**Background**

Hospitals send blood and other specimens by road to a central laboratory, and traffic makes the journey time unpredictable. We are a specialist aircraft maker selling through dealers, who also train crews and repair the machines. We need a six-rotor electric delivery drone with a cargo box, flying a fixed route of about 8 km between rooftop pads over the public 5G network.

We have an assembly hall and a small workshop. Regular suppliers cover castings, composites, machining, plastics moulding and forming, printing, sheet and tube work, extrusions, rubber, foam and circuit boards.

**Goals**

- Carry 5 kg, or 200 capped sample tubes of 13 x 100 mm.
- Fly for 18 minutes fully loaded, drawing about 2.2 kW in the hover.
- Keep specimens at 2 to 8 °C for 30 minutes in 30 °C air.
- Let one person load cargo on the pad and change the battery without tools. The cargo must lock.
- Let a dealer replace a damaged arm, complete with its drive, using hand tools.

**Constraints**

- Volume: 100 aircraft a year.
- Parts and assembly: no more than €9,000 each.
- Ready to fly without specimens: 12 kg, battery included.
- Rotor tips within a 2 m circle; height at most 550 mm, to suit the pad shelters.
- Battery: 44.4 V nominal, to suit the chargers already on the pads.
- Weather: wind to force 5 (10.7 m/s) and light rain.
- Touchdown at 1 m/s, fully loaded, without losing the ability to fly.
- With one drive failed, the remaining thrust must still hold the loaded weight.
- A stop command must work without the 5G link, and also from a switch on the aircraft. It must hold until someone resets it on the ground.

## Design

**What the hover costs**

The brief allows 12 kg plus 5 kg of cargo. The price aim pushes me towards aluminium and formed plastic, and my weight list then comes to about 13.8 kg with the specimen carrier. I size everything for 18.8 kg, which is 184 N, or 31 N a rotor.

Hover power falls as the propeller grows. With 559 mm propellers I expect 0.71 N m at 4100 rpm, so 305 W at each shaft and 1.83 kW for six. Drive losses and electronics bring that to about 2.2 kW. Eighteen minutes takes 660 Wh, and twelve 18 Ah pouch cells hold 12 x 3.7 x 18 = 799 Wh. A 457 mm propeller would need about 2.7 kW, or some 800 Wh, which is everything the pack holds. A 660 mm propeller with the same tip gap would sweep 2.11 m and miss the shelter. At 559 mm, with motors 625 mm from the centre, neighbouring tips clear by 66 mm and the whole circle is 1.81 m.

The failed-drive case sets the peak. I shut down the opposite rotor as well, so four must lift 46 N each. The motor gives 60 N at 1.4 N m and 5700 rpm. Its continuous rating of 0.9 N m covers the hover, but four-rotor flight needs about 1.1 N m, so that is for landing at once.

**Battery above, specimens below**

The battery could lie between frame and box. With its rails it is 77 mm high, which would raise the landing gear's 327 mm rise by a quarter, and the moment at its brackets with it. I put it on top, where it slides out at the tail.

A lid on the box would open into a gap of 34 mm under the frame. A side door fails too: the legs stand 266 mm apart at the skids and close in above, and the carrier is 340 mm long. So the door is at the rear, hinged at the bottom, and the carrier slides aft. When open, the door hangs 9 mm above the pad and touches it if someone leans on it.

The carrier is routed foam with a die-cut polypropylene rack of 16 x 13 = 208 holes. Taking 10 mm of foam over 0.33 m² and 25 K, about 29 W leaks in, or 52 kJ in half an hour. Two frozen 200 g gel packs absorb roughly 120 kJ.

**Arms that a dealer can change**

Each arm is a 25 mm tube of 7075 with a 0.7 mm wall. At full thrust the moment at the root fitting's mouth is 60 N x 435 mm = 26 N m, which gives 83 MPa. A 20 mm tube would survive at 132 MPa, but its end would bend 12 mm instead of 6. The same 25 mm tube in carbon would save about 0.18 kg over six arms. I give that up for sawn and drilled tube at the price aim.

The root fittings stand between two 7075 plates 43 mm apart. The arm's 28 N m at mid-fitting becomes 650 N in each plate, shared by four M3 screws. Two folded 5052 bulkheads tie the plates together and carry the battery. In 1.21 mm sheet they would take a slight set at the window corners on touchdown; 1.9 mm carries the same load at 64% of the stress. The plates are laser-cut, so windows and access holes cost little. Two pinch screws hold each arm, and a third screw enters the tube to keep the motor level.

Root fittings and motor pods are milled from 6061. At 600 a year a casting die would pay back slowly, and the bores would need machining anyway. Milling asks for straight bores, a round pocket open from above and slits that a disc cutter can reach. A turned plate closes each pod, with the motor above and its controller below. There is no gearbox. Two 8 x 16 x 5 mm bearings stand at 16 mm centres, and a clip under the lower one carries the thrust.

**Skins and small parts**

The body shell, box tub, roof and door are vacuum-formed ASA. Injection moulds this large, spread over 100 aircraft, would break the cost target, and composite skins take hand labour on every one. Forming asks for draft, generous radii and trimmed edges, so threads go into metal or nylon pieces behind the skin. Booms, hoods, antenna clips, door frame and battery mouth are sintered in PA12, which needs no tool. Only the small lamp lenses and the rubber skid caps justify closed moulds.

The box hangs from four rubber grommets, each in a closed metal eye with an M4 bolt through it. If the rubber tears, the bolt still holds the box. Undoing the four bolts frees it.

**Touching down**

The gear is rigid: 18 mm skids with a 1 mm wall, and 14 mm legs and 10 mm braces from the skids to the side arms with 0.7 mm, all 7075 tube. I estimate about 8 g at 1 m/s, or 1.47 kN. Shared by four rubber caps, that is 367 N at 94 mm from the tee, giving 160 MPa in the skid. If two caps land first it doubles to about 320 MPa. 6061 would yield there; 7075 gives about 500 MPa. A nose-low landing on the caps' ends, 108 mm from the tee, brings 368 MPa; with a 0.7 mm wall it would use all 500. A 3.4 mm doubler leads each leg bracket into the side arm's root fitting, and so into both plates.

In force 5 wind, taking 0.2 m² of drag area, the push is 14 N. Even at the full 0.48 m height that is 7 N m, against 33 N m of empty weight over the 490 mm track.

**Power that must not drop out**

The pack slides on two acetal rails through a foam wiper. Two cones guide it before the blind-mate contacts meet. Two hand-turned retainers press it home with about 60 N through rubber pads. The main switch sits in the pack. It closes only after the short signal contacts have met and the capacitors have charged through a resistor.

Two 8 AWG leads feed the power board. Each arm carries two 14 AWG wires for 22 A at most, and one signal cable. They lie in waves, with 40 mm of slack for lifting a drive out of its pod. Two separate regulators feed the flight controller, so no one short takes both its inputs. It rides on silicone balls at about 26 Hz; the rotors turn at 68 Hz, so roughly a sixth of their shake gets through.

The tail switch and a 900 MHz radio share one stop loop. The radio has its own cell and a bistable relay, so a stop survives loss of the 12 V supply.

Air enters by floor slots and the shell's rim, and two fans blow it out. It brings spray with it, so the boards are varnished or potted.

**Order of work**

I build upwards from the floor plate: root fittings, bulkheads, electronics, landing gear, arms, then pods and drives. Deck, dock and autopilot follow, then the nose pod and the shell. The box is made on the bench and hung, then gets its carrier and door. The battery and propellers come last. For an arm change the shell comes off, and holes in the deck reach the clamp and pin screws.

**Against the brief**

- 5 kg or 200 tubes: met, with 208 places and full thrust of 360 N against 184 N.
- 18 minutes and 2.2 kW: 660 of 799 Wh by calculation; to be tested.
- 8 km over 5G: not shown. In 18 minutes it takes 7.4 m/s over the ground, so 18.1 m/s through the air against force 5. The power for that has to be worked out, and the link tested along the route.
- 2 to 8 °C for 30 minutes: the heat budget is enough. Temperatures, and freezing beside the gel packs, are to be tested. Gel that melts at 0 °C can chill the nearest tubes below 2 °C, so packs melting near 5 °C have to be worked out.
- Loading and locking: met, as the carrier slides in by hand and a keyed lock holds the door. Tool-free battery change: met by two hand-turned retainers, but the rear propellers must first be turned by hand, since a blade pointing inward can stand in the battery's way. So that no blade starts under a hand, the loader must set the radio stop from outside the rotors before reaching in for door, battery or propellers, and reset it only when clear of them again.
- Arm change with hand tools: met. The deck's 4.5 mm holes pass a 3 mm key, and its 7 mm holes the pin screw's 5.7 mm head. A drive changed alone also needs its two lamp leads unsoldered.
- 12 kg: missed, at about 13.8 kg. Aluminium and the specimen carrier both add to it, and the parachute will add more. Carbon arms would win back only 0.18 kg, and composite plates and skins not all of the rest. Will the buyer accept the excess?
- 2 m circle: met, 1.81 m. Height 550 mm: met, 482 mm.
- 44.4 V: met, 12 x 3.7 V. The buyer must tell us the chargers' plug, since its fit to the pack's 2 + 6 contacts isn't shown.
- Wind and rain: to be tested.
- 1 m/s touchdown: to be tested. The skids reach 368 of 500 MPa if the nose is low. I estimate 440 of 500 MPa in the floor plate, so this and the bulkheads' window corners are inspected after a hard landing.
- One drive failed: thrust is met, 240 N against 184 N, but how long the motors bear 1.1 N m is to be tested. Heading control is missed: the four rotors left can't command yaw separately from roll and pitch. A landing mode that gives up heading, or another order of turning, has to be worked out and tested. Protection in a fall is missed. A fall could kill, so a parachute must be added, which also opens after a stop in flight; its mass and place have to be worked out, and with them hover power, flying time and touchdown loads again.
- Stop command: provided by both routes; to be tested. Since the way to the tail switch leads between the rear rotors, we supply each pad with a hand-held 900 MHz sender that sets and resets the radio stop.
- €9,000: not costed; suppliers' prices at 100 a year are needed before release. Aluminium frame, formed skins and printed small parts serve it.

The parachute is not in the model that follows yet. It holds up the release, and so do the buyer's answer on weight, the suppliers' prices and every point above that is still to be worked out or tested.

design.py (build123d, millimetres) builds the pieces and their assembly, and ends with product, the parts list, where each made piece names the folder of its shop programs. Its other words: bodies: what moves as one, the first standing still; joins: how the copies of a body hold; joints: a tree, each at 0 in the pose drawn; after: joints that move first; holds_by: the pair that keeps a setting, or hand, or load; stops: copies that meet at the end of a range; cables: drawn only; order: each copy with the way it comes from, and how far; show: about six seconds of the product at work; comes_out: pulls right out; bends: pressed aside as the other moves; carries: the load of its use; yearly: how many are made in a year; spec: the ratings, loads, sizes and flows of such a product; drives: what moves each axis; tools: tool points with their payload; balances: it walks, flies, swims or balances. Part 1 of 4:

FILE: design.py
"""Six-rotor medical delivery aircraft with an insulated cargo box. The nose points to -X."""

import functools
import math

from build123d import *


# ---------------------------------------------------------------- Layout
arm_reach = 625
arm_z = 366
arm_angles = (150, 90, 30, -30, -90, -150)  # rotors 1 to 6, clockwise from the nose
blade_angles = (0, -35, -20, 85, 0, 20)
glue_line = 0.1

# Thread: pitch and clearance hole
pitch = {2.5: 0.45, 3: 0.5, 4: 0.7}
clear = {2.5: 2.9, 3: 3.4, 4: 4.5}
pilot = {2.2: 1.8, 2.9: 2.3}  # thread-forming screws in plastics
clinch_hole = {3: 4.2, 4: 5.4}

arm_d, leg_d, skid_d, brace_d, tube_wall, skid_wall = 25, 14, 18, 10, 0.7, 1
clamp_play, slit, lead_in = 0.05, 1.5, 0.4

# ---------------------------------------------------------------- Centre frame (heights from the arm axes)
plate_t, floor_t, bay_h = 1.52, 1.21, 43
floor_top, deck_under = -bay_h / 2, bay_h / 2
floor_under, deck_top = floor_top - floor_t, deck_under + plate_t
floor_gap = 3
deck_half = [(148, 0), (148, 36), (168, 52), (176, 80), (156, 114), (110, 116), (64, 136), (28, 142), (19, 192),
             (-19, 192), (-28, 138), (-70, 124), (-110, 116), (-156, 114), (-177, 80), (-177, 0)]
deck_windows = [((0, 0), 100, 116), ((110, 0), 48, 76), ((-148, 0), 28, 56), ((-101, 0), 18, 32), *[((x, y), 28, 32) for x in (-36, 36) for y in (-105, 105)]]
air_slots, air_slot = [(way * x, s * y) for way, y in ((1, 20), (-1, 35)) for x in (150, 160, 170) for s in (1, -1)], (20, 4)  # inlets behind the computer and ahead of the modem
bulkhead_x, bulkhead_half, bulkhead_flange, bulkhead_t, bulkhead_bend_r, flange_hole_x = 72, 118, 18, 1.9, 2, 60
bulkhead_screw_y = (-105, -45, 45, 105)
bulkhead_windows, bulkhead_window_h, bulkhead_window_r = [(0, 30), (44, 46), (-44, 46), (92, 34), (-92, 34)], 26, 6
pinch_access_d, pin_access_d = 4.5, 7  # an arm comes out with the deck in place
saddle_w, saddle_depth, saddle_top, saddle_foot, saddle_screw = 47, 14, -5, (8, 11), (19, -13)

# ---------------------------------------------------------------- Arms
root_r, root_length, root_w, root_end, root_stop, root_way_d = 130, 60, 29, 10, 2, 21
root_waist, root_lug, root_lug_h, root_lug_span, root_fillet = (-14.5, 16.5), 23, 13, (14, 46), 3.5
root_screws = [(x, y) for x in (5, 55) for y in (-11, 11)]
root_pinch, root_pin_x, root_thread, coax_z, coax_way = [(20, 18.5), (40, 18.5)], 30, 6.5, -20, 3.5
pod_d, pod_bottom, pod_rim, pod_top, pod_edge_r, pod_floor_r, pod_wall = 70, -16, 11.5, 16, 10, 8, 1.6
neck_x, neck_half, sleeve_d, sleeve_x, ear_length, ear_reach, ear_h, ear_screw_y, ear_fillet = -42, 17, 31, -88, 12, 24, 11, 20, 3.5
pod_stop_x, pod_way_d, pod_slit_x, pod_pin_x, pod_step_x, spot_d, spot_depth = -38, 21, -58, -50, -35.5, 6.5, 0.5
pod_screw_angles, pod_screw_z, drain_x, drain_d = (0, 110, 250), pod_rim - 3.5, -10, 5
lead_way_d = 18  # through pod bush and root grommet; an XT60 needs 17.4
arm_length = arm_reach + pod_stop_x - root_r - root_stop
motor_plate_t, spigot_h, spigot_bore, phase_y, phase_hole = 3, 7, 59, 21.5, 11
lens_x, lens_size, lens_proud, lens_wall, lens_post, lens_post_h = 17, (8, 28), 2, 1.2, (-9, 10), 6
lens_opening = (lens_size[1] + 0.4, lens_size[0] + 0.4)
lamp_size, lamp_x, lamp_wire_x, board_t = (20, 44), 13, -5, 1.6
lamp_wire_y, lamp_loop_x, lamp_loop_y, lamp_loop_z = 1.8, 26, 16, -2.5

# Outrunner motor, its controller and propeller (heights from the motor's foot)
motor_d, motor_h, motor_foot, motor_circle = 68, 32, 5, 30
stator_d, stator_z, stator_h, stator_teeth, magnet_count, air_gap = 60, 10, 12, 24, 28, 0.4
shaft_d, bearing_d, bearing_w, bearing_z, tower_d = 8, 16, 5, (3, 19), 22  # 688 bearings
bell_spigot_t, bell_spigot_h = 1, 2
esc_d, esc_h, esc_screws = 54, 8, [(0, -24), (17, 17), (-17, 17)]
prop_d, prop_pitch, hub_d, hub_h, hub_circle, hub_plate_d, hub_plate_t = 559, 183, 30, 9, 20, 28, 2  # 22 x 7.2 inch
blade_rows = [(8, 20, 7), (24, 24, 6.5), (45, 36, 5.5), (75, 48, 5), (110, 50, 4.5), (150, 46, 3.8), (190, 39, 3), (228, 31, 2.4), (258, 22, 1.8), (279.5, 9, 1)]

# Whip antennas: arm, distance out, lean, rod diameter
whips = [(150, 352, 0, 6), (-150, 352, 0, 6), (90, 222, -12, 10), (-90, 222, -12, 10)]
whip_length, whip_base_d, whip_base, whip_z = 194, 9, (-4, 11), -26.5
whip_clip_w, whip_neck, whip_screw_z, whip_nut_pocket = 9, 9, -17.5, (5.8, 2.5)

# ---------------------------------------------------------------- Body shell (heights from the arm axes)
shell_wall, shell_rim, shell_top, shell_draft = 1.5, -36, 116, 3
lobe_tips = (236, 206, 236, 236, 206, 236)
# Half outlines from tail to nose: the star round the arm roots, and the crown over the battery
star = [(190, 0), (192, 42), (204, 73), (223, 98), (220, 127), (197, 146), (165, 148), (120, 148), (76, 157), (44, 180), (29, 208), (0, 221),
        (-29, 208), (-41, 178), (-68, 148), (-115, 137), (-162, 142), (-197, 146), (-220, 127), (-223, 98), (-204, 73), (-192, 42), (-190, 0)]
crown = [(140, 0), (139, 28), (137, 52), (133, 72), (125, 87), (114, 96), (99, 101), (78, 104), (54, 105), (33, 105), (16, 105), (0, 105),
         (-16, 105), (-34, 105), (-58, 104), (-86, 101), (-114, 97), (-136, 91), (-150, 83), (-161, 70), (-167, 51), (-170, 26), (-171, 0)]
# Height, share of the crown in the outline, size of the outline
shell_rows = [(-70, 0, 1.024), (-55, 0, 1.016), (-40, 0, 1.008), (-24, 0, 1), (-8, 0, 0.992), (7, 0, 0.985), (20, 0.01, 0.98), (30, 0.08, 0.975), (38, 0.22, 0.975), (46, 0.39, 0.98),
              (55, 0.56, 0.985), (66, 0.73, 0.995), (78, 0.87, 1), (90, 0.97, 0.99), (101, 1, 0.94), (109, 1, 0.86), (114, 1, 0.76), (117, 1, 0.64)]
arm_notch = 27
hatch_from, hatch_slope, hatch_centre = -85, 30, 58  # the flat on the nose
hatch_size, hatch_r, hatch_t, hatch_gasket_t = (76, 124), 18, 2, 3.2
hatch_opening, hatch_opening_r, hatch_ring_t, hatch_post_h, hatch_post_hole = (50, 98), 8, 1.21, 5, 4.8
hatch_gasket_gap = hatch_post_h - hatch_ring_t - shell_wall  # the hatch lands on the posts with its gasket squeezed by 28%
hatch_screws = [(sx * x, sy * y) for x, y in ((31.5, 24), (17, 55.5)) for sx in (1, -1) for sy in (1, -1)]
vent_x, vent_z, hood_size, hood_proud, hood_foot, hood_wall, hood_r, hood_flare = 135, 5, (46, 38), 14, 3, 1.5, 9, 0.25
fan_size, fan_t, fan_r, fan_way_d, fan_holes, fan_seat, vent_play = 30, 10, 3, 27.5, [(-12, -12), (12, 12)], 5.5, 0.3  # 30 mm fan, holes at 24
boom_root, boom_head = (10, 100, 46), (-38, 296, 82)  # satellite antenna booms
boom_sections, boom_wall, boom_spigot_d, dish_d, dish_h = ((50, 42), (48, 30), (52, 16)), 1.5, 14, 70, 22
boom_drain, boom_drain_d = (2, 177, 47.5), 3  # at the lowest place of the hollow
gnss_h, gnss_circle, gnss_screws = 12, 54, (90, 200, 340)
tail_switch_y, tail_port_y, tail_panel_z, panel_thread, panel_seal_gap = -16, 16, -4, 16, 1.2

# ---------------------------------------------------------------- Battery and its bay
cell_size, cell_from, cell_layers, cell_liner = (190, 74, 10.5), 30, 6, (188, 146, 0.25)  # 3 mm stay free for the cells to swell
cheek_size, stack_gap, top_pad, top_pad_y, tab_pad = (200, 63, 0.75), 0.9, (180, 12, 4), 65, (14, 34, 12)
pack_w, pack_h, pack_x, case_t, case_bend_r, case_span, pack_length = 152, 68, -88, 0.61, 2, (4, 228), 238
cap_wall, monitor_x, monitor_screws, plug_size = 2, 18.4, [(y, z) for y in (-37.5, 37.5) for z in (12, 56)], (36, 16)
pin_y, pin_d, pin_length, signal_d, signal_length, signal_pins = 9, 6, 8, 1.2, 5, [(y, z) for y in (-1.8, 1.8) for z in (-2, 1.5, 5)]
cone_y, cone_z, cone_d, cone_tip_d, cone_shank, cone_length, cone_collar, cone_thread = 54, 20, 10, 6, 12, 16, (14, 2), 7
cone_play, cone_slot, cone_boss_d, cone_lead_in = 0.3, 0.8, 15, 1
rail_length, rail_h, rail_inner, rail_lip, rail_play, rail_screw_x, rail_screw_y = 200, 9, 68, (4, 10), 0.5, (-88, 0, 88), 73
pack_z = deck_top + rail_h
dock_x, dock_t, dock_half, dock_top, dock_foot, dock_bend_r, socket_screw_y = -90, 1.9, 64, 82, 22, 2, 25
dock_screws = [(-104, y) for y in (-50, -26, 26, 50)]
retainer_y, retainer_z, retainer_lift, retainer_play = 85, 92, 3.1, 0.8
retainer_foot, retainer_lug, retainer_nut_seat, retainer_top = (8, 2.5), (14, 10), 6, 8.2
press_pad_y, press_pad_d, press_pad_t, press_pad_squeeze = 68, 9, 5, 0.8  # 40 Shore A: the two press the pack home with 60 N
press_pad_x = pack_length + retainer_play + press_pad_squeeze - press_pad_t
mouth_span = (108, pack_x + pack_length + retainer_play - retainer_lift)
mouth_wall, mouth_play, mouth_floor, mouth_proud, mouth_screws, standoff_h = 2, 0.8, pack_z - 0.4, 4, [(158, -55), (158, 55)], 8
wiper_t, wiper_grip = 4, 1

# ---------------------------------------------------------------- Electronics
power_flats, power_corner_r, power_hole_r, power_z = 100, 32, 47, floor_under + standoff_h
socket_span, socket_size, plug_length, signal_r, signal_t = (35, 52), (16, 8.4), 14, 44, 14.2
socket_pin_r, socket_pin_pitch, socket_pin_d = 35.5, 7.2, 2.7  # XT60PW
terminal_pin_pitch, terminal_pin_d = 4.435, 1.85  # nine-pin M4 board terminal, 85 A: two to a pole
poles, lug_pitch, lug_t, lug_barrel_z, terminal_size = [(-18, -9), (-18, 9)], 16, 1.5, 4.7, (10, 8)
terminals = [(x + step, y) for x, y in poles for step in (0, lug_pitch)]
power_outlets, power_link, throttle_link = [(10, 18), (10, -18)], (22, 0), (-6, -21)
# Units on the floor plate: centre, size
computer, modem, radio = ((112, 0), (56, 84, 26)), ((-108, 0), (52, 80, 14)), ((-35, 92), (30, 54, 12))
regulator, unit_screw_in = ((34, 92), (32, 56, 14)), 6
carrier_x, carrier_size, carrier_dampers, controller_size, controller_screws = -148, (56, 96), (21, 41), (38, 22), [(-15, -15), (15, 15)]
carrier_sockets = {"inlet A": (9, 43), "inlet B": (9, -43), "fan A": (-1, 43), "fan B": (-1, -43), "radio": (-11, 43), "satellite A": (-20, 28), "satellite B": (-20, -28),
                   "pack": (20, -28), "power": (6, -22), "throttles": (5, -13), "computer": (6, 0), "modem": (-3, 22), "rangefinder": (-8, 8), "radar": (-8, -6)}
header_x, header_room = -1, (9, 23, 5.8)  # the flight controller's recess for a mated 2 x 15 header at 1.27 pitch
# Hollow silicone balls of 0.5 N/mm: the autopilot swings at 26 Hz and the nose pod at 17, against 68 Hz of the rotors in the hover
damper_d, damper_h, damper_wall, damper_hole, damper_lip = 11, 12, 0.7, 6, (9, 1.2)
carrier_z = deck_top + damper_h

# ---------------------------------------------------------------- Nose pod
nose_x, nose_z, nose_size, nose_front_r, nose_rear_r, nose_edge_r, nose_wall = -332, 255, (78, 174, 39), 14, 42, 8, 1.8
barrel_at, barrel_d, barrel_drop, window_d = (-20, 17), 36, 34, 30
nose_lid_screws = [(-34, -60), (-34, 60), (34, -35), (34, 35)]
nose_dampers, boot_x, sensor_boss_h, barrel_lip, nose_drain, nose_drain_d = [(x, y) for x in (-22, 27) for y in (-58, 58)], 4, 8, 7.5, (12, 45), 6
boot_d, boot_wall, boot_folds = 24, 1, 2
camera_ears, ranger_at, ranger_ears, ranger_window, radar_at, radar_ears = 22, (8, -48), 22, (14, 30), (-24, -46), 26
nose_boom_screws, nose_boom_way, nose_way_d = [(x, y) for x in (-148, -177) for y in (-17, 17)], (-162, 0), 16
nose_boom_rows = [(-150, 38, -44, -28), (-196, 38, -53, -38), (-260, 32, -58, -42), (-350, 28, -58, -48)]  # x, width, bottom, top
nose_pad_z = nose_z + nose_size[2] + plate_t + damper_h - arm_z
nose_pad_t, nose_boom_wall = 3, 1.8
catch_posts, catch_h, catch_hole, catch_washer = [(-22, -40), (-22, 40)], 20, 7.5, (3.2, 9, 0.8)  # they hold the pod if its dampers let go

# ---------------------------------------------------------------- Landing gear
skid_y, skid_z, skid_length, cap_d, cap_length, cap_end, cap_chamfer, cap_grip = 245, 13, 508, 26, 36, 4, 2, 0.8
tee_x, gear_lean, leg_splay = 133, 12, 20.5
tee_d, tee_span, tee_sleeve_d, tee_stop, tee_neck, tee_top, tee_ear, tee_screw_x, tee_fillet = 24, (-21, 11), 19, 14, 19, 43, (38, 10, 10), 15, 3.5
leg_length, leg_grip = 324, 28
tee_pin_x = sum(tee_span) / 2
bracket_t, bracket_wall, bracket_ear, bracket_screw_x, bracket_slit, bracket_pinch = 20, 3, (33, 11), 27, 27, 7
doubler_t, doubler_half, doubler_window = 3.42, [(-1, 17), (36, 34), (54, 34), (62, 19)], (20, 20)  # along the root fitting
bracket_rise = arm_z + floor_under - doubler_t - skid_z
bracket_y, bracket_along = skid_y - bracket_rise * math.tan(math.radians(gear_lean)), bracket_rise / math.cos(math.radians(gear_lean))
brace_arm_r, clip_w, clip_wall, clip_lug, clip_reach = 460, 14, 2.5, 3.5, 9
eye_t, eye_flat, eye_length, eye_spigot, eye_tip, eye_chamfer, brace_bolt_hole = 5, 14, 18, 18, 5, 1, 4.2
clip_gap = eye_t + 0.6  # room to close on the tube
clip_lugs = clip_gap + 2 * clip_lug

# ---------------------------------------------------------------- Cargo box (heights from its floor)
box_z, tub_wall, box_wall, box_edge_r, box_shoulder, box_lap, lap_taper, skirt_draft = 100, 1.8, 1.5, 8, 156, 12, 0.02, 3
# Four eyes under the front and rear root fittings; a bolt goes through a rubber bush in each into a lug on the roof
mount_h, mount_drop, mount_hole, mount_d, mount_length, mount_sleeve, mount_washer = 34, 21, 9, 15, 8, (4.2, 6), (4.3, 12, 1)
angle_t, angle_w, angle_foot, angle_screw_x, angle_bend_r, angle_rim, angle_corner_r = 1.9, 32, 17, 11, 2, 9, 6
hanger_r = root_r + root_screws[-1][0] - angle_screw_x
lug_r = hanger_r - (mount_length - angle_t) / 2
roof_top = arm_z + floor_under - mount_h - box_z
# Plans: half width, x of the widest place, side radius, front, front radius, front corner radius, rear, rear radius
floor_plan = (165, 40, 660, -180, 320, 35, 250, 1000)
shoulder_plan = (173, 35, 900, -212, 450, 45, 263, 1000)
roof_plan = (135, 30, 1200, -176, 600, 40, 212, 1000)
strap_size = (70, 24)
seam_x, seam_gap, liner_t, door_draft, door_edge_r = 231, 1, 1.5, 3, 4
door_swing = 112  # the open door hangs 9 mm over the pad and lands on it when leant on
liner_x = seam_x + seam_gap
door_rim_x = liner_x + liner_t + glue_line
opening_half, sill_z, header_z, opening_r, sill_lead_in = 127, 8, 148, 4, 1.2
gasket_t, gasket_gap, gasket_w, frame_web, frame_depth, cam_ramp = 4, 2.9, 3, 2.5, 13, (1.3, 5, 60)
frame_x = liner_x - gasket_gap
hinge_y, hinge_z, knuckle_r, knuckle_w, heel_r, hinge_w = 108, -4.5, 4, 14, 10, 30
hinge_screw_x, hinge_screw_y, leaf_t, leaf_screw_z, hinge_hole = 193, 14, 5, (17, 27), 3.3
lock_z, lock_d, lock_length, cam_t, cam_reach, cam_square = 128, 20, 28, 1.9, 27, 7
lock_flats, lock_hole, lock_rib_t = 14, lock_d + 1, 2  # M16 cam lock in a double-D hole
cam_x = frame_x - frame_web - cam_t

# Insulated specimen carrier
tote_x, tote_size, tote_floor, tote_cavity, tote_ledge, tote_r = 34, (340, 250, 126), 10, (316, 226), (4, 68), 14
tote_lid_t, tote_plug_h, tote_plug_w = 10, 4, 12
handle_w, handle_t, handle_flanges, handle_reach, handle_bar, handle_r = 90, 1.5, (24, 36), 25, (4, 10), 10
rack_t, rack_grid, rack_pitch, sample_d, sample_length = 1.5, (16, 13), 16.4, 13, 100
coolant_size, coolant_x = (16, 150, 90), 142
rack_hole, rack_slot, rack_slot_r, foam_grip = sample_d + 0.3, (coolant_size[0] + 0.6, coolant_size[1] + 0.6), 5, 1.2
runner_length, runner_x, runner_inner, runner_lip, buffer_size = 305, 27.5, 117, (3, 8), (60, 30, 20)


def polar(r, angle, z=0.0):
    return Vector(r * math.cos(math.radians(angle)), r * math.sin(math.radians(angle)), z)


# ================================================================ Outer bodies

def ring_points(z, share, size):
    """The outline at one height, from its +Y half."""
    half = [((sx + (cx - sx) * share) * size, (sy + (cy - sy) * share) * size) for (sx, sy), (cx, cy) in zip(star, crown)]
    return [Vector(x, y, z) for x, y in half] + [Vector(x, -y, z) for x, y in half[-2:0:-1]]


def shell_outlines(rows, inset):
    """A closed curve for each row, moved inward square to the surface; the first and the last stay level."""
    rings, outlines = [ring_points(*row) for row in rows], []
    for k, ring in enumerate(rings):
        below, above, points = rings[max(k - 1, 0)], rings[min(k + 1, len(rings) - 1)], []
        for n, point in enumerate(ring):
            rise = above[n] - below[n] if 0 < k < len(rings) - 1 else Vector(0, 0, 1)
            points.append(point - (ring[(n + 1) % len(ring)] - ring[n - 1]).cross(rise).normalized() * inset - Vector(0, 0, inset * (0 < k == len(rings) - 1)))
        outlines.append(Wire([Edge.make_spline(points, periodic=True, parameters=list(range(len(points) + 1)))]))
    return outlines


def tip_plane(angle, tip):
    """The flat end of an arm lobe; its Z points outward."""
    return Plane(polar(tip, angle), polar(1, angle + 90), polar(1, angle, math.tan(math.radians(shell_draft))))


hatch_up = Vector(math.cos(math.radians(hatch_slope)), 0, math.sin(math.radians(hatch_slope)))
hatch_plane = Plane(Vector(hatch_from, 0, shell_top) - hatch_up * hatch_centre, hatch_up, (-hatch_up.Z, 0, hatch_up.X))


@functools.cache
def shell_body(inset=0.0, rim=shell_rim):
    """The body's outer shape, or the shape that lies inset inside it."""
    with BuildPart() as body:
        add(Solid.make_loft(shell_outlines(shell_rows, inset)))
        for flat in (Plane.XY.offset(shell_top), hatch_plane, *map(tip_plane, arm_angles, lobe_tips)):
            split(bisect_by=flat.offset(-inset), keep=Keep.BOTTOM)
        split(bisect_by=Plane.XY.offset(rim), keep=Keep.TOP)
    return body.part


def crossing(a, a_r, b, b_r):
    """Where two circles cross, on the +Y side."""
    way = (b - a).normalized()
    along = ((b - a).length ** 2 + a_r ** 2 - b_r ** 2) / (2 * (b - a).length)
    across = Vector(-way.Y, way.X) * math.sqrt(a_r ** 2 - along ** 2)
    return max(a + way * along + across, a + way * along - across, key=lambda p: p.Y)


def box_plan(plan, inset=0.0, rear_more=0.0, rear_corner=10):
    """Barrel sides, a bowed front and a bowed rear."""
    half, widest, side_r, front, front_r, front_corner, rear, rear_r = plan
    fore = crossing(Vector(widest, half - side_r), side_r - inset, Vector(front + front_r, 0), front_r - inset)
    aft = crossing(Vector(widest, half - side_r), side_r - inset, Vector(rear + rear_more - rear_r, 0), rear_r - inset)
    with BuildSketch() as sketch:
        with BuildLine():
            ThreePointArc(aft, (widest, half - inset), fore)
            ThreePointArc(fore, (front + inset, 0), (fore.X, -fore.Y))
            ThreePointArc((fore.X, -fore.Y), (widest, inset - half), (aft.X, -aft.Y))
            ThreePointArc((aft.X, -aft.Y), (rear + rear_more - inset, 0), aft)
        make_face()
        fillet(sketch.vertices().group_by(Axis.X)[0], front_corner - inset)
        fillet(sketch.vertices().filter_by(lambda v: v.X > 0), rear_corner - inset)
    return sketch.sketch.face()


@functools.cache
def tub_body(inset=0.0, top=box_shoulder + box_lap):
    """The tub's shape, running on behind the door seam."""
    rise = inset / box_shoulder
    low = [a + (b - a) * rise for a, b in zip(floor_plan, shoulder_plan)]
    shoulder = Pos(0, 0, box_shoulder) * box_plan(shoulder_plan, inset, 20, 25)
    with BuildPart() as body:
        loft([Pos(0, 0, inset) * box_plan(low, inset, 20, 25), shoulder], ruled=True)
        fillet(body.edges().group_by(Axis.Z)[0], box_edge_r - inset)
        loft([shoulder, Pos(0, 0, top) * box_plan(shoulder_plan, inset - lap_taper * (top - box_shoulder), 20, 25)], ruled=True)
    return body.part


@functools.cache
def roof_body(inset=0.0, bottom=box_shoulder):
    """The roof's shape; its skirt laps over the tub's rim."""
    at_rim, flare = inset - box_wall - glue_line - lap_taper * box_lap, math.tan(math.radians(skirt_draft))
    skirt = [Pos(0, 0, z) * box_plan(shoulder_plan, at_rim - flare * (box_shoulder + box_lap - z))
             for z in (bottom, box_shoulder + box_lap + 3 - 0.4 * inset)]
    with BuildPart() as body:
        loft([*skirt, Pos(0, 0, roof_top - inset) * box_plan(roof_plan, 0.4 * inset, 0, 25)], ruled=True)
        fillet(body.edges().group_by(Axis.Z)[-1], 25 - inset)
        fillet([e for e in body.edges() if e.bounding_box().size.Z < 0.01 and abs(e.center().Z - box_shoulder - box_lap - 3) < 1], 6 - inset)
    return body.part


@functools.cache
def door_body(inset=0.0, rim=door_rim_x):
    lean = math.tan(math.radians(door_draft))
    with BuildPart() as body:
        loft([box_plan(floor_plan, inset, 0, door_edge_r + 2), Pos(0, 0, box_shoulder) * box_plan(shoulder_plan, inset, 0, door_edge_r + 2)], ruled=True)
        split(bisect_by=Plane.YZ.offset(seam_x - 1))
        split(bisect_by=Plane((seam_x, 0, 0.2 + inset), z_dir=(-lean, 0, 1)))
        split(bisect_by=Plane((seam_x, 0, box_shoulder - 1 - inset), z_dir=(-lean, 0, -1)))
        fillet([e for e in body.edges() if e.center().X > seam_x and e.bounding_box().size.Z < 10], door_edge_r - inset)
        split(bisect_by=Plane.YZ.offset(rim))
    return body.part


def on_shell(start, way):
    """The plane that touches the shell where a line from inside leaves it; its Y points up."""
    point, normal = max(shell_body().find_intersection_points(Axis(start, way)), key=lambda hit: hit[0].dot(Vector(way)))
    return Plane(point, Vector(0, 0, 1).cross(normal), normal)


def boom_seat(side):
    root, head = (Vector(x, side * y, z) for x, y, z in (boom_root, boom_head))
    return on_shell(root, head - root)


def vent_seat(side):
    return Plane(on_shell((vent_x, 0, vent_z), (0, side, 0)).origin, (-side, 0, 0), (0, side, 0))


def tail_seat(y):
    return on_shell((0, y, tail_panel_z), (1, 0, 0))


# ================================================================ Features that many pieces share

LOW = (Align.CENTER, Align.CENTER, Align.MIN)
HIGH = (Align.CENTER, Align.CENTER, Align.MAX)


def block(xs, ys, zs, mode=Mode.ADD):
    with Locations((sum(xs) / 2, sum(ys) / 2, sum(zs) / 2)):
        Box(abs(xs[1] - xs[0]), abs(ys[1] - ys[0]), abs(zs[1] - zs[0]), mode=mode)


def rod(d, start, way, length, mode=Mode.ADD):
    with Locations(Plane(start, z_dir=way)):
        Cylinder(d / 2, length, align=LOW, mode=mode)


def bore(d, start, way, depth):
    rod(d, start, way, depth, Mode.SUBTRACT)


def seat(d, start, way, depth, lead=lead_in):
    """A bore with a lead-in at its mouth."""
    bore(d, start, way, depth)
    with Locations(Plane(start, z_dir=way)):
        Cone(d / 2 + lead, d / 2, lead, align=LOW, mode=Mode.SUBTRACT)


def tapped(d, start, way, depth):
    """A blind thread, drilled three pitches deeper."""
    bore(d, start, way, depth)
    bore(d - pitch[d], start, way, depth + 3 * pitch[d])


def holes(d, points):
    with Locations(*points):
        Circle(d / 2, mode=Mode.SUBTRACT)


def turned(profile):
    """Revolves (radius, height) points about Z."""
    with BuildPart() as part:
        with BuildSketch(Plane.XZ):
            Polygon(*profile, align=None)
        revolve(axis=Axis.Z)
    return part.part


def corners_near(sketch, points, within=1.0):
    return sketch.vertices().filter_by(lambda v: any(math.hypot(v.X - x, v.Y - y) < within for x, y in points))


def on_arm(angle, r, t=0.0, z=0.0):
    """A point r out along an arm and t to its left."""
    return polar(r, angle, z) + polar(t, angle + 90)


def circle_points(d, angles):
    return [tuple(polar(d / 2, a))[:2] for a in angles]


def four(x, y):
    return [(sx * x, sy * y) for sx in (1, -1) for sy in (1, -1)]


def over_roots(points, angles=arm_angles):
    return [tuple(on_arm(a, root_r + x, y))[:2] for a in angles for x, y in points]


def unit_screws(unit):
    (length, width, _), inward = unit[1], unit_screw_in
    return [(length / 2 - inward, width / 2 - inward), (inward - length / 2, inward - width / 2)]


DOWN, UP, OUT, IN = (0, 0, -1), (0, 0, 1), (1, 0, 0), (-1, 0, 0)
QUARTERS = (45, 135, 225, 315)
side_angles, mount_angles = [a for a in arm_angles if abs(a) == 90], [a for a in arm_angles if abs(a) != 90]
fitting_holes = over_roots(root_screws)
angle_screws = [(angle_screw_x, y) for _, y in root_screws[2:]]
saddle_holes = [tuple(on_arm(a, tip - saddle_foot[0], s * saddle_foot[1]))[:2] for a, tip in zip(arm_angles, lobe_tips) for s in (1, -1)]
bulkhead_holes = [(s * flange_hole_x, y) for s in (1, -1) for y in bulkhead_screw_y]
mount_holes = [tuple(on_arm(a, lug_r - x, y))[:2] for a in mount_angles for x, y in angle_screws]
bracket_holes = four(bracket_screw_x, bracket_y)
power_holes = circle_points(2 * power_hole_r, range(0, 360, 60))
floor_units = [computer, modem, radio, regulator, ((-regulator[0][0], -regulator[0][1]), regulator[1])]
unit_holes = [(unit[0][0] + x, unit[0][1] + y) for unit in floor_units for x, y in unit_screws(unit)]
rail_holes = [(x, s * rail_screw_y) for s in (1, -1) for x in rail_screw_x]
damper_holes = [(carrier_x + x, y) for x, y in four(*carrier_dampers)]
hinge_holes = [(hinge_screw_x, s * hinge_y + t * hinge_screw_y) for s in (1, -1) for t in (1, -1)]
leaf_holes = [(s * hinge_y, z) for s in (1, -1) for z in leaf_screw_z]


# ================================================================ Centre frame

def make_floor_plate():
    with BuildPart() as plate:
        extrude(Face(shell_outlines([(0, 0, 1)], floor_gap)[0]), floor_t, dir=UP)
        for angle, tip in zip(arm_angles, lobe_tips):
            split(bisect_by=Plane(polar(tip - shell_wall, angle), z_dir=polar(1, angle)), keep=Keep.BOTTOM)
        with BuildSketch():
            for d, points in ((clear[3], fitting_holes + saddle_holes + bulkhead_holes + unit_holes + nose_boom_screws),
                              (clear[4], bracket_holes), (clinch_hole[3], power_holes), (nose_way_d, [nose_boom_way])):
                with Locations(*points):
                    Circle(d / 2)
            with Locations(*air_slots):
                SlotOverall(*air_slot, rotation=90)
        extrude(amount=floor_t, mode=Mode.SUBTRACT)
    return plate.part


def make_deck_plate():
    with BuildPart() as plate:
        with BuildSketch() as plan:
            Polygon(*deck_half[1:-1], *[(x, -y) for x, y in deck_half[-2:0:-1]], align=None)
            fillet(plan.vertices(), 6)
            for centre, length, width in deck_windows:
                with Locations(centre):
                    RectangleRounded(length, width, 8, mode=Mode.SUBTRACT)
            holes(clear[3], fitting_holes + bulkhead_holes + rail_holes)
            holes(clinch_hole[3], dock_screws + mouth_screws)
            holes(damper_hole, damper_holes)
            holes(pinch_access_d, over_roots(root_pinch))
            holes(pin_access_d, over_roots([(root_pin_x, 0)]))
        extrude(amount=plate_t)
    return plate.part


def channel(width, depth, t, radius):
    """A bent channel's section: the web's outside lies on X = 0 and the flanges point to +X."""
    with BuildSketch() as section:
        with Locations((depth, 0)):
            RectangleRounded(2 * depth, width, radius + t)
            RectangleRounded(2 * (depth - t), width - 2 * t, radius, mode=Mode.SUBTRACT)
        split(bisect_by=Plane.YZ.offset(depth), keep=Keep.BOTTOM)
    return section.sketch


def make_bulkhead():
    """Carries the battery's weight and the arms' shear across the bay; the cables pass through its windows."""
    hole_x = bulkhead_x - flange_hole_x
    with BuildPart() as bulkhead:
        extrude(Plane.XZ * channel(bay_h, bulkhead_flange, bulkhead_t, bulkhead_bend_r), bulkhead_half, both=True)
        with BuildSketch(Plane.YZ):
            for y, width in bulkhead_windows:
                with Locations((y, 0)):
                    RectangleRounded(width, bulkhead_window_h, bulkhead_window_r)
        extrude(amount=bulkhead_t, mode=Mode.SUBTRACT)
        for y in bulkhead_screw_y:
            bore(clinch_hole[3], (hole_x, y, floor_top), UP, bay_h)
    return bulkhead.part


def make_arm_saddle():
    """Closes the shell's notch under an arm and takes the shell's screws."""
    face = tip_plane(0, 0)
    with BuildPart() as saddle:
        block((-saddle_depth, 3), (-saddle_w / 2, saddle_w / 2), (floor_top, saddle_top))
        split(bisect_by=face.offset(-shell_wall), keep=Keep.BOTTOM)
        with BuildSketch(face):
            with Locations((0, (shell_rim + saddle_top) / 2)):
                Rectangle(arm_notch - 0.6, saddle_top - shell_rim)
        extrude(amount=-shell_wall - 0.6)
        bore(arm_d + 0.5, (-saddle_depth, 0, 0), OUT, 2 * saddle_depth)
        block((-saddle_depth, 5), (-coax_way / 2, coax_way / 2), (floor_top, coax_z + coax_way / 2), Mode.SUBTRACT)
        for s in (1, -1):
            bore(pilot[2.9], (-saddle_foot[0], s * saddle_foot[1], floor_top), UP, 9.5)
            bore(pilot[2.9], face.from_local_coords((s * saddle_screw[0], saddle_screw[1])), -face.z_dir, 11)
    return saddle.part


# ================================================================ Arms

def root_plan():
    """The root fitting from above: a bar with the pinch lug on its left."""
    with BuildSketch() as plan:
        Rectangle(root_length, root_w, align=(Align.MIN, Align.CENTER))
        with Locations((root_lug_span[0], 0)):
            Rectangle(root_lug_span[1] - root_lug_span[0], root_lug, align=(Align.MIN, Align.MIN))
        fillet(corners_near(plan, [(x, y) for x in root_lug_span for y in (root_w / 2, root_lug)]), root_fillet)
    return plan.sketch


def make_root_fitting():
    waist = (root_end, root_length - root_end)
    with BuildPart() as fitting:
        extrude(root_plan(), bay_h / 2, both=True)
        for s, level in zip((-1, 1), root_waist):
            block(waist, (-root_w, root_w), (level, s * bay_h), Mode.SUBTRACT)
            block(waist, (root_w / 2, root_w), (s * root_lug_h / 2, s * bay_h), Mode.SUBTRACT)
            for x, y in root_screws:
                tapped(3, (x, y, s * bay_h / 2), (0, 0, -s), root_thread)
        seat(arm_d + clamp_play, (root_length, 0, 0), IN, root_length - root_stop)
        bore(root_way_d, (0, 0, 0), OUT, root_stop)
        block((0, root_length), (0, root_lug), (-slit / 2, slit / 2), Mode.SUBTRACT)
        block((0, root_length), (-coax_way / 2, coax_way / 2), (floor_top, coax_z + coax_way / 2), Mode.SUBTRACT)
        for x, y in root_pinch:
            bore(clear[4], (x, y, 0), UP, root_lug_h)
            bore(4, (x, y, 0), DOWN, root_lug_h)
        bore(3, (root_pin_x, 0, 0), UP, bay_h)
    return fitting.part


def tube(d, length, wall=tube_wall):
    with BuildPart() as part:
        with BuildSketch():
            Circle(d / 2)
            Circle(d / 2 - wall, mode=Mode.SUBTRACT)
        extrude(amount=length)
    return part.part


arm_pins, pin_hole = (root_pin_x - root_stop, arm_length + pod_pin_x - pod_stop_x), 3.2


def make_arm_tube():
    """Its two holes take the screws that keep the motor level."""
    with BuildPart() as arm:
        add(tube(arm_d, arm_length))
        for z in arm_pins:
            bore(pin_hole, (0, 0, z), IN, arm_d)
    return arm.part


def pod_plan():
    """A circle drawn out into the neck."""
    corner = Vector(neck_x, neck_half)
    touch = polar(pod_d / 2, math.degrees(math.atan2(neck_half, neck_x) - math.acos(pod_d / 2 / corner.length)))
    with BuildSketch() as plan:
        with BuildLine():
            ThreePointArc((touch.X, -touch.Y), (pod_d / 2, 0), touch)
            Polyline(touch, corner, (neck_x, -neck_half), (touch.X, -touch.Y))
        make_face()
    return plan.sketch


def eared(d, span, thick, radius):
    """A sleeve's section with a pinch ear on each side."""
    with BuildSketch() as section:
        Circle(d / 2)
        Rectangle(span, thick)
        fillet(section.vertices().filter_by(lambda v: abs(abs(v.Y) - thick / 2) < 0.01 and abs(v.X) < d / 2), radius)
    return section.sketch


def make_motor_pod():
    inner_r = pod_d / 2 - pod_wall
    with BuildPart() as pod:
        extrude(Pos(0, 0, pod_bottom) * pod_plan(), pod_top - pod_bottom, dir=UP)
        fillet([e for e in pod.edges().group_by(Axis.Z)[0] if e.center().X > neck_x + 1], pod_edge_r)
        block((pod_step_x, pod_d), (-pod_d, pod_d), (pod_rim, pod_top), Mode.SUBTRACT)
        rod(sleeve_d, (neck_x, 0, 0), IN, neck_x - sleeve_x)
        extrude(Plane.YZ.offset(sleeve_x) * eared(sleeve_d, 2 * ear_reach, ear_h, ear_fillet), ear_length, dir=OUT)
        with BuildSketch(Plane.XZ) as room:
            Polygon((0, pod_bottom + pod_wall), (inner_r, pod_bottom + pod_wall), (inner_r, pod_rim), (0, pod_rim), align=None)
            fillet(corners_near(room, [(inner_r, pod_bottom + pod_wall)]), pod_floor_r)
        revolve(axis=Axis.Z, mode=Mode.SUBTRACT)
        seat(2 * inner_r, (0, 0, pod_rim), DOWN, 1)
        seat(arm_d + clamp_play, (sleeve_x, 0, 0), OUT, pod_stop_x - sleeve_x)
        bore(pod_way_d, (pod_stop_x, 0, 0), OUT, 10)
        block((sleeve_x, pod_slit_x), (-ear_reach, ear_reach), (-slit / 2, slit / 2), Mode.SUBTRACT)
        for s in (1, -1):
            bore(clear[3], (sleeve_x + ear_length / 2, s * ear_screw_y, 0), UP, pod_top)
            bore(3, (sleeve_x + ear_length / 2, s * ear_screw_y, 0), DOWN, pod_top)
        bore(3, (pod_pin_x, 0, 0), UP, pod_top)
        bore(spot_d, (pod_pin_x, 0, sleeve_d / 2 - spot_depth), UP, 2)
        for angle in pod_screw_angles:
            bore(clear[3], polar(inner_r - 1, angle, pod_screw_z), polar(1, angle), 5)
        with BuildSketch(Plane.XY.offset(pod_bottom)):
            with Locations((lens_x, 0)):
                SlotOverall(*lens_opening, rotation=90)
            with Locations((drain_x, 0)):
                Circle(drain_d / 2)
        extrude(amount=pod_wall, mode=Mode.SUBTRACT)
    return pod.part


spigot_r = pod_d / 2 - pod_wall - 0.05
motor_plate_profile = [(0, 0), (spigot_bore / 2, 0), (spigot_bore / 2, -spigot_h), (spigot_r - lead_in, -spigot_h), (spigot_r, lead_in - spigot_h), (spigot_r, 0),
                       (pod_d / 2, 0), (pod_d / 2, motor_plate_t - lead_in), (pod_d / 2 - lead_in, motor_plate_t), (0, motor_plate_t)]
countersink_d = 6.8


def countersunk(point):
    bore(clear[3], point, UP, 10)
    with Locations(point):
        Cone(countersink_d / 2, clear[3] / 2, (countersink_d - clear[3]) / 2, align=LOW, mode=Mode.SUBTRACT)


def make_motor_plate():
    """Closes the pod, carries the motor above and cools the controller below."""
    with BuildPart() as plate:
        add(turned(motor_plate_profile))
        for x, y in circle_points(motor_circle, QUARTERS):
            countersunk((x, y, 0))
        for x, y in esc_screws:
            bore(2.5, (x, y, 0), UP, motor_plate_t)
        bore(phase_hole, (0, phase_y, 0), UP, motor_plate_t)
        for angle in pod_screw_angles:
            bore(3, polar(spigot_bore / 2 - 1, angle, pod_screw_z - pod_rim), polar(1, angle), 8)
    return plate.part


hub_plate_profile = [(0, 0), (hub_plate_d / 2, 0), (hub_plate_d / 2, hub_plate_t - lead_in), (hub_plate_d / 2 - lead_in, hub_plate_t), (0, hub_plate_t)]


def make_hub_plate():
    with BuildPart() as plate:
        add(turned(hub_plate_profile))
        for x, y in circle_points(hub_circle, QUARTERS):
            bore(clear[3], (x, y, 0), UP, hub_plate_t)
    return plate.part


lens_flange, lens_draft = (-12, 5.2, 13), 1.5


def lens_hollow():
    with BuildPart() as hollow:
        with BuildSketch(Plane.XY.offset(lens_wall)):
            SlotOverall(lens_size[1] - 2 * lens_wall, lens_size[0] - 2 * lens_wall, rotation=90)
        extrude(amount=-pod_wall - lens_proud, taper=lens_draft)
        fillet(hollow.edges().group_by(Axis.Z)[0], 0.5)
    return hollow.part


def make_lens():
    """A light bar that stands through the pod's floor; two posts carry the light board."""
    with BuildPart() as lens:
        with BuildSketch():
            SlotOverall(lens_size[1], lens_size[0], rotation=90)
        extrude(amount=-pod_wall - lens_proud, taper=lens_draft)
        fillet(lens.edges().group_by(Axis.Z)[0], 1.5)
        with BuildSketch():
            SlotOverall(lens_size[1] + 2.4, 2 * lens_flange[1], rotation=90)
            with Locations((lens_flange[0] / 2, 0)):
                RectangleRounded(-lens_flange[0], 2 * lens_flange[2], 2.5)
        extrude(amount=lens_wall)
        add(lens_hollow(), mode=Mode.SUBTRACT)
        with Locations(*[(lens_post[0], s * lens_post[1], lens_wall) for s in (1, -1)]):
            Cone(2.4, 2.25, lens_post_h - lens_wall, align=LOW)
        for s in (1, -1):
            bore(pilot[2.2], (lens_post[0], s * lens_post[1], lens_post_h), DOWN, lens_post_h - 0.6)
    return lens.part


lamp_holes = [(lens_x + lens_post[0] - lamp_x, s * lens_post[1]) for s in (1, -1)]


def make_light_board():
    with BuildPart() as board:
        with BuildSketch():
            RectangleRounded(*lamp_size, 2)
            holes(2.4, lamp_holes)
        extrude(amount=board_t)
    return board.part


whip_nut_seat = Plane((0, -whip_neck / 2, whip_screw_z), UP, (0, -1, 0))


def make_whip_clip():
    """The screw lies between the arm and the antenna's base, so its jaws bear on both."""
    with BuildPart() as clip:
        with BuildSketch(Plane.YZ):
            Circle(arm_d / 2 + 2)
            with Locations((0, whip_z)):
                Circle(whip_base_d / 2 + 2.5)
            Rectangle(whip_neck, -whip_z, align=(Align.CENTER, Align.MAX))
            Rectangle(whip_neck / 2 + whip_nut_pocket[1], -whip_z, align=(Align.MAX, Align.MAX))
            Circle(arm_d / 2, mode=Mode.SUBTRACT)
            holes(whip_base_d, [(0, whip_z)])
            Rectangle(slit, whip_base_d - whip_z, align=(Align.CENTER, Align.MAX), mode=Mode.SUBTRACT)
        extrude(amount=whip_clip_w / 2, both=True)
        bore(clear[3], whip_nut_seat.origin, (0, 1, 0), whip_neck)
        with BuildSketch(whip_nut_seat):
            RegularPolygon(whip_nut_pocket[0] / 2, 6, major_radius=False)
        extrude(amount=2 * whip_nut_pocket[1], mode=Mode.SUBTRACT)
    return clip.part


# ================================================================ Shell and what it carries

mouth_half = pack_w / 2 + mouth_play + mouth_wall
mouth_z = (deck_under + standoff_h, pack_z + pack_h + mouth_play + mouth_wall)
mouth_gap, mouth_r = 0.2, 5


def mouth_section(grow=0.0):
    with BuildSketch(Plane.YZ.offset(mouth_span[0])) as section:
        with Locations((0, sum(mouth_z) / 2)):
            RectangleRounded(2 * (mouth_half + grow), mouth_z[1] - mouth_z[0] + 2 * grow, mouth_r + grow)
    return section.sketch


def shell_drillings():
    """Each round hole in the shell: the plane at its mouth, and its diameter."""
    found = [(hatch_plane * Pos(x, y), hatch_post_hole) for x, y in hatch_screws]
    for flat in map(tip_plane, arm_angles, lobe_tips):
        found += [(flat * Pos(0, 0), arm_notch), *[(flat * Pos(s * saddle_screw[0], saddle_screw[1]), clear[3]) for s in (1, -1)]]
    found += [(boom_seat(s), boom_spigot_d + 0.5) for s in (1, -1)]
    found += [(tail_seat(y), panel_thread + 0.5) for y in (tail_switch_y, tail_port_y)]
    return [(place if isinstance(place, Plane) else Plane(place), d) for place, d in found]


def vent_opening(side):
    return vent_seat(side) * RectangleRounded(fan_size + 2 * vent_play, fan_size + 2 * vent_play, fan_r + vent_play, mode=Mode.PRIVATE)


def make_body_shell():
    drillings, vents = shell_drillings(), [vent_opening(s) for s in (1, -1)]
    with BuildPart() as shell:
        add(shell_body())
        add(shell_body(shell_wall, shell_rim - 2), mode=Mode.SUBTRACT)
        for mouth, d in drillings:
            bore(d, mouth.origin + mouth.z_dir * 3, -mouth.z_dir, 8)
        for flat in map(tip_plane, arm_angles, lobe_tips):
            with Locations(flat):
                Box(arm_notch, 2 * -shell_rim, 10, align=(Align.CENTER, Align.MAX, Align.CENTER), mode=Mode.SUBTRACT)
        with BuildSketch(hatch_plane):
            RectangleRounded(*hatch_opening, hatch_opening_r)
        extrude(amount=4, both=True, mode=Mode.SUBTRACT)
        for vent in vents:
            extrude(vent, fan_seat, both=True, mode=Mode.SUBTRACT)
        extrude(mouth_section(mouth_gap), 120, dir=OUT, mode=Mode.SUBTRACT)
    return shell.part


def hatch_layer(t, hole, ring):
    with BuildPart() as layer:
        with BuildSketch():
            RectangleRounded(*hatch_size, hatch_r)
            if ring:
                RectangleRounded(*hatch_opening, hatch_opening_r, mode=Mode.SUBTRACT)
            holes(hole, hatch_screws)
        extrude(amount=t)
    return layer.part


def make_hatch():
    return hatch_layer(hatch_t, clear[3], False)


def make_hatch_gasket():
    return hatch_layer(hatch_gasket_t, hatch_post_hole, True)


def make_hatch_ring():
    return hatch_layer(hatch_ring_t, clinch_hole[3], True)


def boom_loft(grow):
    root, head = Vector(boom_root), Vector(boom_head)
    across = (head - root).cross(Vector(UP))
    with BuildPart() as body:
        for k, (width, height) in enumerate(boom_sections):
            with BuildSketch(Plane(root + (head - root) * (k / 2), across, head - root)):
                RectangleRounded(width + 2 * grow, height + 2 * grow, 0.42 * height + grow)
        loft()
    return body.part


dish_floor, dish_top = boom_head[2] - dish_h / 2, boom_head[2] + dish_h / 2
gnss_holes = circle_points(gnss_circle, gnss_screws)


@functools.cache
def make_right_boom():
    """Holds a satellite antenna and its compass clear of the power wiring."""
    foot = (boom_loft(4) & shell_body(-2)) - shell_body(-glue_line)
    room = boom_loft(-boom_wall) - shell_body(-1.9)
    spigot, (x, y, _) = boom_seat(1), boom_head
    with BuildPart() as boom:
        add(boom_loft(0) - shell_body(-1))
        add(foot)
        with Locations((x, y, dish_floor)):
            Cone(dish_d / 2 - 3, dish_d / 2, dish_h, align=LOW)
        add(room, mode=Mode.SUBTRACT)
        with Locations((x, y, dish_floor + boom_wall)):
            Cone(dish_d / 2 - 3 - boom_wall, dish_d / 2 - boom_wall, dish_h - boom_wall, align=LOW, mode=Mode.SUBTRACT)
        for u, v in gnss_holes:
            rod(8, (x + u, y + v, dish_floor), UP, dish_h)
            bore(clear[2.5], (x + u, y + v, dish_floor), UP, dish_h)
            bore(5.2, (x + u, y + v, dish_top - 4), DOWN, dish_h + 5)
        rod(boom_spigot_d, spigot.origin + spigot.z_dir * 3, -spigot.z_dir, 7)
        bore(boom_spigot_d - 4, spigot.origin + spigot.z_dir * 6, -spigot.z_dir, 12)
        bore(boom_drain_d, boom_drain, -spigot.y_dir, 14)
    return boom.part


def make_left_boom():
    with BuildPart() as boom:
        add(mirror(make_right_boom(), Plane.XZ, mode=Mode.PRIVATE))
    return boom.part


@functools.cache
def make_right_hood():
    """Its duct stands through the shell and carries an exhaust fan; it opens downward, against rain."""
    (width, height), flat = hood_size, vent_seat(1)
    with BuildPart() as hood:
        for inset, levels, mode in ((0, (-10, hood_proud), Mode.ADD), (hood_wall, (hood_foot, hood_proud - hood_wall), Mode.SUBTRACT)):
            for level in levels:
                grow = hood_flare * (hood_proud / 2 - level) - inset
                with BuildSketch(flat.offset(level)):
                    with Locations((0, -10)):
                        RectangleRounded(width + 2 * grow, height + 20 + 2 * grow, hood_r + grow)
            loft(mode=mode)
        split(bisect_by=Plane.XY.offset(vent_z - height / 2))
        add(shell_body(-glue_line), mode=Mode.SUBTRACT)
        with BuildSketch(flat.offset(-fan_seat)):
            RectangleRounded(fan_size, fan_size, fan_r)
        extrude(amount=fan_seat + hood_foot)
        bore(fan_way_d, flat.offset(-fan_seat).origin, flat.z_dir, fan_seat + hood_foot)
        for x, y in four(*fan_holes[1]):
            bore(pilot[2.9], flat.from_local_coords((x, y, -fan_seat)), flat.z_dir, 7)
    return hood.part


def make_left_hood():
    with BuildPart() as hood:
        add(mirror(make_right_hood(), Plane.XZ, mode=Mode.PRIVATE))
    return hood.part


# ================================================================ Battery and its bay

def make_battery_mouth():
    """Lines the opening in the tail; a square pocket in each lug clocks a retainer, and a hexagon behind it holds the nut."""
    with BuildPart() as mouth:
        extrude(mouth_section(), 110, dir=OUT)
        add(shell_body(-mouth_proud), mode=Mode.INTERSECT)
        extrude(mouth_section(), mouth_span[1] - mouth_span[0], dir=OUT)
        for s in (1, -1):
            lug = Plane((mouth_span[1], s * retainer_y, retainer_z), (0, -s, 0), OUT)
            with BuildSketch(lug):
                with Locations((retainer_lug[0] / 2, 0)):
                    SlotCenterToCenter(retainer_lug[0], retainer_lug[0])
            extrude(amount=-retainer_lug[1])
            with Locations(lug):
                Box(retainer_foot[0] + 0.3, retainer_foot[0] + 0.3, retainer_foot[1] + 0.3, align=HIGH, mode=Mode.SUBTRACT)
            bore(clear[3], lug.origin, IN, retainer_lug[1])
            with BuildSketch(lug.offset(-retainer_nut_seat)):
                RegularPolygon(whip_nut_pocket[0] / 2, 6, major_radius=False)
            extrude(amount=retainer_nut_seat - retainer_lug[1], mode=Mode.SUBTRACT)
        with BuildSketch(Plane.YZ.offset(mouth_span[0])):
            with Locations((0, mouth_floor)):
                RectangleRounded(pack_w + 2 * mouth_play, mouth_z[1] - mouth_wall - mouth_floor, 3, align=(Align.CENTER, Align.MIN))
        extrude(amount=120, mode=Mode.SUBTRACT)
        with Locations(*[(x, y, mouth_floor) for x, y in mouth_screws]):
            CounterSinkHole(clear[3] / 2, countersink_d / 2, 5, 90)
    return mouth.part


def make_pack_wiper():
    """Hugs the pack behind the mouth and keeps rain out of the bay."""
    with BuildPart() as wiper:
        with BuildSketch():
            with Locations((0, sum(mouth_z) / 2)):
                RectangleRounded(2 * mouth_half, mouth_z[1] - mouth_z[0], mouth_r)
            with Locations((0, pack_z + pack_h / 2)):
                RectangleRounded(pack_w - 2 * wiper_grip, pack_h - 2 * wiper_grip, 2, mode=Mode.SUBTRACT)
        extrude(amount=wiper_t)
    return wiper.part


def guide(length, inner, outer, base_h, lip):
    """An L-shaped track along X whose lip opens out at both ends."""
    with BuildPart() as part:
        block((-length / 2, length / 2), (inner, outer + lip[0]), (0, base_h))
        with BuildSketch(Plane.XY.offset(base_h)):
            ends = [(length / 2 - 8, outer), (length / 2, outer + lip[0] / 2), (length / 2, outer + lip[0])]
            Polygon(*ends, *[(-x, y) for x, y in ends[::-1]], align=None)
        extrude(amount=lip[1])
    return part.part

def make_battery_rail():
    with BuildPart() as rail:
        add(guide(rail_length, rail_inner - rail_screw_y, pack_w / 2 + rail_play - rail_screw_y, rail_h, rail_lip))
        for x in rail_screw_x:
            bore(pilot[2.9], (x, 0, 0), UP, rail_h)
    return rail.part


plug_z = rail_h + pack_h / 2
dock_window, dock_notch, dock_notch_r = (plug_size[0] + 1, plug_size[1] + 1), (32, 30), 4
dock_wall_holes = [(s * y, z) for y, z in ((cone_y, rail_h + cone_z), (socket_screw_y, plug_z)) for s in (1, -1)]


def make_battery_dock():
    with BuildPart() as dock:
        extrude(Plane((0, 0, dock_top), IN, (0, 1, 0)) * channel(2 * dock_top, dock_foot, dock_t, dock_bend_r), dock_half, both=True)
        split(bisect_by=Plane.XY.offset(dock_top - deck_top), keep=Keep.BOTTOM)
        with BuildSketch(Plane.YZ):
            with Locations((0, plug_z)):
                RectangleRounded(*dock_window, 2)
            RectangleRounded(*dock_notch, dock_notch_r)
            with Locations(*dock_wall_holes):
                Circle(clear[3] / 2)
        extrude(amount=-dock_foot, mode=Mode.SUBTRACT)
        for x, y in dock_screws:
            bore(clear[3], (x - dock_x, y, 0), UP, dock_t)
    return dock.part


cone_profile = [(0, 0), (cone_collar[0] / 2, 0), (cone_collar[0] / 2, cone_collar[1]), (cone_d / 2, cone_collar[1]), (cone_d / 2, cone_collar[1] + cone_shank),
                (cone_tip_d / 2, cone_collar[1] + cone_length), (0, cone_collar[1] + cone_length)]


def make_dock_cone():
    """Its shank holds the pack before the contacts meet. It stands below the middle, so an upturned pack stops on it with the contacts apart."""
    with BuildPart() as cone:
        add(turned(cone_profile))
        tapped(3, (0, 0, 0), UP, cone_thread)
    return cone.part


def make_case_half():
    with BuildPart() as half:
        extrude(Plane((0, 0, 0), UP, IN) * channel(pack_w, pack_h / 2, case_t, case_bend_r), (case_span[1] - case_span[0]) / 2, both=True)
    return half.part


def flat_pad(size, radius):
    with BuildPart() as pad:
        with BuildSketch():
            RectangleRounded(*size[:2], radius)
        extrude(amount=size[2])
    return pad.part


def make_cell_liner():
    """Insulates the pouches from the case's floor and lid."""
    return flat_pad(cell_liner, 3)


def make_cell_cheek():
    """Bonded across each seam of the case, it laps the halves and insulates the pouches' edges; a third parts the two stacks."""
    return flat_pad(cheek_size, 3)


def make_top_pad():
    """Holds a stack down over its rail."""
    return flat_pad(top_pad, 2)


def make_tab_pad():
    """Keeps a stack's weight off its tabs."""
    return flat_pad(tab_pad, 2)


def make_retainer_pad():
    with BuildPart() as pad:
        Cylinder(press_pad_d / 2, press_pad_t, align=LOW)
    return pad.part


def cap_shell(face, joint, lap):
    """A pack's end cap from its face to the joint, with a spigot that is bonded into the case."""
    way, inset = math.copysign(1, joint - face), case_t + glue_line
    with BuildPart() as cap:
        for start, end, less, mode in ((face, joint, 0, Mode.ADD), (joint, joint + way * lap, inset, Mode.ADD), (face + way * cap_wall, joint + way * lap, inset + 1.5, Mode.SUBTRACT)):
            with BuildSketch(Plane.YZ.offset(start)):
                with Locations((0, pack_h / 2)):
                    RectangleRounded(pack_w - 2 * less, pack_h - 2 * less, max(case_bend_r + case_t - less, 1))
            extrude(amount=end - start, mode=mode)
        chamfer([e for e in cap.edges() if abs(e.center().X - face) < 0.01], 1)
    return cap.part


def make_front_cap():
    """One cone's socket is round and the other a slot, so that their distance needn't be exact."""
    with BuildPart() as cap:
        add(cap_shell(0, case_span[0], monitor_x + board_t - case_span[0]))
        for y, z in monitor_screws:
            rod(6, (cap_wall, y, z), OUT, monitor_x - cap_wall)
            bore(pilot[2.2], (monitor_x, y, z), IN, 7)
        for y in (cone_y, -cone_y):
            rod(cone_boss_d, (cap_wall, y, cone_z), OUT, monitor_x - cap_wall)
        seat(cone_d + cone_play, (0, cone_y, cone_z), OUT, cone_length + 0.8, cone_lead_in)
        with BuildSketch(Plane.YZ):
            with Locations((-cone_y, cone_z)):
                SlotCenterToCenter(cone_slot, cone_d + cone_play)
        extrude(amount=cone_length + 0.8, mode=Mode.SUBTRACT)
        chamfer([e for e in cap.edges() if (e.center() - Vector(0, -cone_y, cone_z)).length < cone_d and abs(e.center().X) < 0.01], cone_lead_in)
        with BuildSketch(Plane.YZ):
            with Locations((0, pack_h / 2)):
                RectangleRounded(plug_size[0] + 0.6, plug_size[1] + 0.6, 2.3)
        extrude(amount=cap_wall, mode=Mode.SUBTRACT)
    return cap.part


def make_rear_cap():
    with BuildPart() as cap:
        add(cap_shell(pack_length, case_span[1], 7))
        with BuildSketch(Plane.XY.offset(pack_h / 2 - 10)):
            with Locations((pack_length, 0)):
                RectangleRounded(50, 96, 14)
                RectangleRounded(39, 84, 9, mode=Mode.SUBTRACT)
            split(bisect_by=Plane.YZ.offset(pack_length - 1))
        extrude(amount=12)
        for k in range(4):
            block((pack_length - 0.6, pack_length), (-55, 55), (pack_h / 2 + 9 + 5 * k, pack_h / 2 + 11 + 5 * k), Mode.SUBTRACT)
        for y in (press_pad_y, -press_pad_y):
            rod(press_pad_d + 4.4, (press_pad_x - 1.5, y, retainer_z - pack_z), OUT, pack_length - cap_wall - press_pad_x + 1.5)
            bore(press_pad_d + 1.5, (press_pad_x, y, retainer_z - pack_z), OUT, press_pad_t)
    return cap.part


# ================================================================ Boards

def make_power_board():
    with BuildPart() as board:
        with BuildSketch() as plan:
            RegularPolygon(power_flats / 2, 6, major_radius=False)
            fillet(plan.vertices(), power_corner_r)
            holes(3.2, power_holes)
            holes(socket_pin_d, [tuple(on_arm(a, socket_pin_r, s * socket_pin_pitch / 2))[:2] for a in arm_angles for s in (1, -1)])
            with Locations(*terminals):
                with GridLocations(terminal_pin_pitch, terminal_pin_pitch, 3, 3):
                    Circle(terminal_pin_d / 2, mode=Mode.SUBTRACT)
        extrude(amount=board_t)
    return board.part


def make_carrier_board():
    with BuildPart() as board:
        with BuildSketch():
            RectangleRounded(*carrier_size, 5)
            holes(damper_hole, four(*carrier_dampers))
            holes(2.7, controller_screws)
        extrude(amount=board_t)
    return board.part


# ================================================================ Nose pod

def nose_plan(inset=0.0):
    with BuildSketch() as plan:
        Rectangle(nose_size[0] - 2 * inset, nose_size[1] - 2 * inset)
        fillet(plan.vertices().group_by(Axis.X)[0], nose_front_r - inset)
        fillet(plan.vertices().group_by(Axis.X)[-1], nose_rear_r - inset)
    return plan.sketch


def nose_body(inset):
    with BuildPart() as body:
        extrude(Pos(0, 0, inset) * nose_plan(inset), nose_size[2] - inset, dir=UP)
        fillet(body.edges().group_by(Axis.Z)[0], nose_edge_r - inset)
        rod(barrel_d - 2 * inset, (*barrel_at, inset - barrel_drop), UP, barrel_drop + nose_edge_r)
    return body.part


sensor_holes = [(x, y + s * ears) for (x, y), ears in ((barrel_at, camera_ears), (ranger_at, ranger_ears), (radar_at, radar_ears)) for s in (1, -1)]


def make_nose_pod():
    """A lip round the camera's barrel turns water to the drain."""
    with BuildPart() as pod:
        add(nose_body(0))
        add(nose_body(nose_wall), mode=Mode.SUBTRACT)
        rod(barrel_d, (*barrel_at, 0), UP, barrel_lip)
        bore(barrel_d - 2 * nose_wall, (*barrel_at, 0), UP, barrel_lip)
        bore(window_d - 5, (*barrel_at, -barrel_drop), UP, nose_wall)
        bore(nose_drain_d, (*nose_drain, 0), UP, nose_wall)
        with BuildSketch():
            with Locations(ranger_at):
                RectangleRounded(ranger_window[0] + 0.6, ranger_window[1] + 0.6, 5.3)
        extrude(amount=nose_wall, mode=Mode.SUBTRACT)
        for x, y in sensor_holes:
            rod(5.5, (x, y, 1), UP, sensor_boss_h - 1)
            bore(pilot[2.2], (x, y, sensor_boss_h), DOWN, 6)
        for x, y in nose_lid_screws:
            rod(7.5, (x, y, nose_size[2]), DOWN, 14)
            bore(pilot[2.9], (x, y, nose_size[2]), DOWN, 10)
    return pod.part


def make_nose_lid():
    with BuildPart() as lid:
        with BuildSketch():
            add(nose_plan())
            holes(nose_way_d, [(boot_x, 0)])
            holes(clear[3], nose_lid_screws)
            holes(damper_hole, nose_dampers)
            holes(clinch_hole[3], catch_posts)
        extrude(amount=plate_t)
    return lid.part


def nose_beam(inset):
    with BuildPart() as beam:
        for k, (x, width, low, high) in enumerate(nose_boom_rows):
            with BuildSketch(Plane.YZ.offset(x + inset * ((k == len(nose_boom_rows) - 1) - (k == 0)))):
                with Locations((0, (low + high) / 2)):
                    RectangleRounded(width - 2 * inset, high - low - 2 * inset, 4.5 - inset)
        loft(ruled=True)
    return beam.part
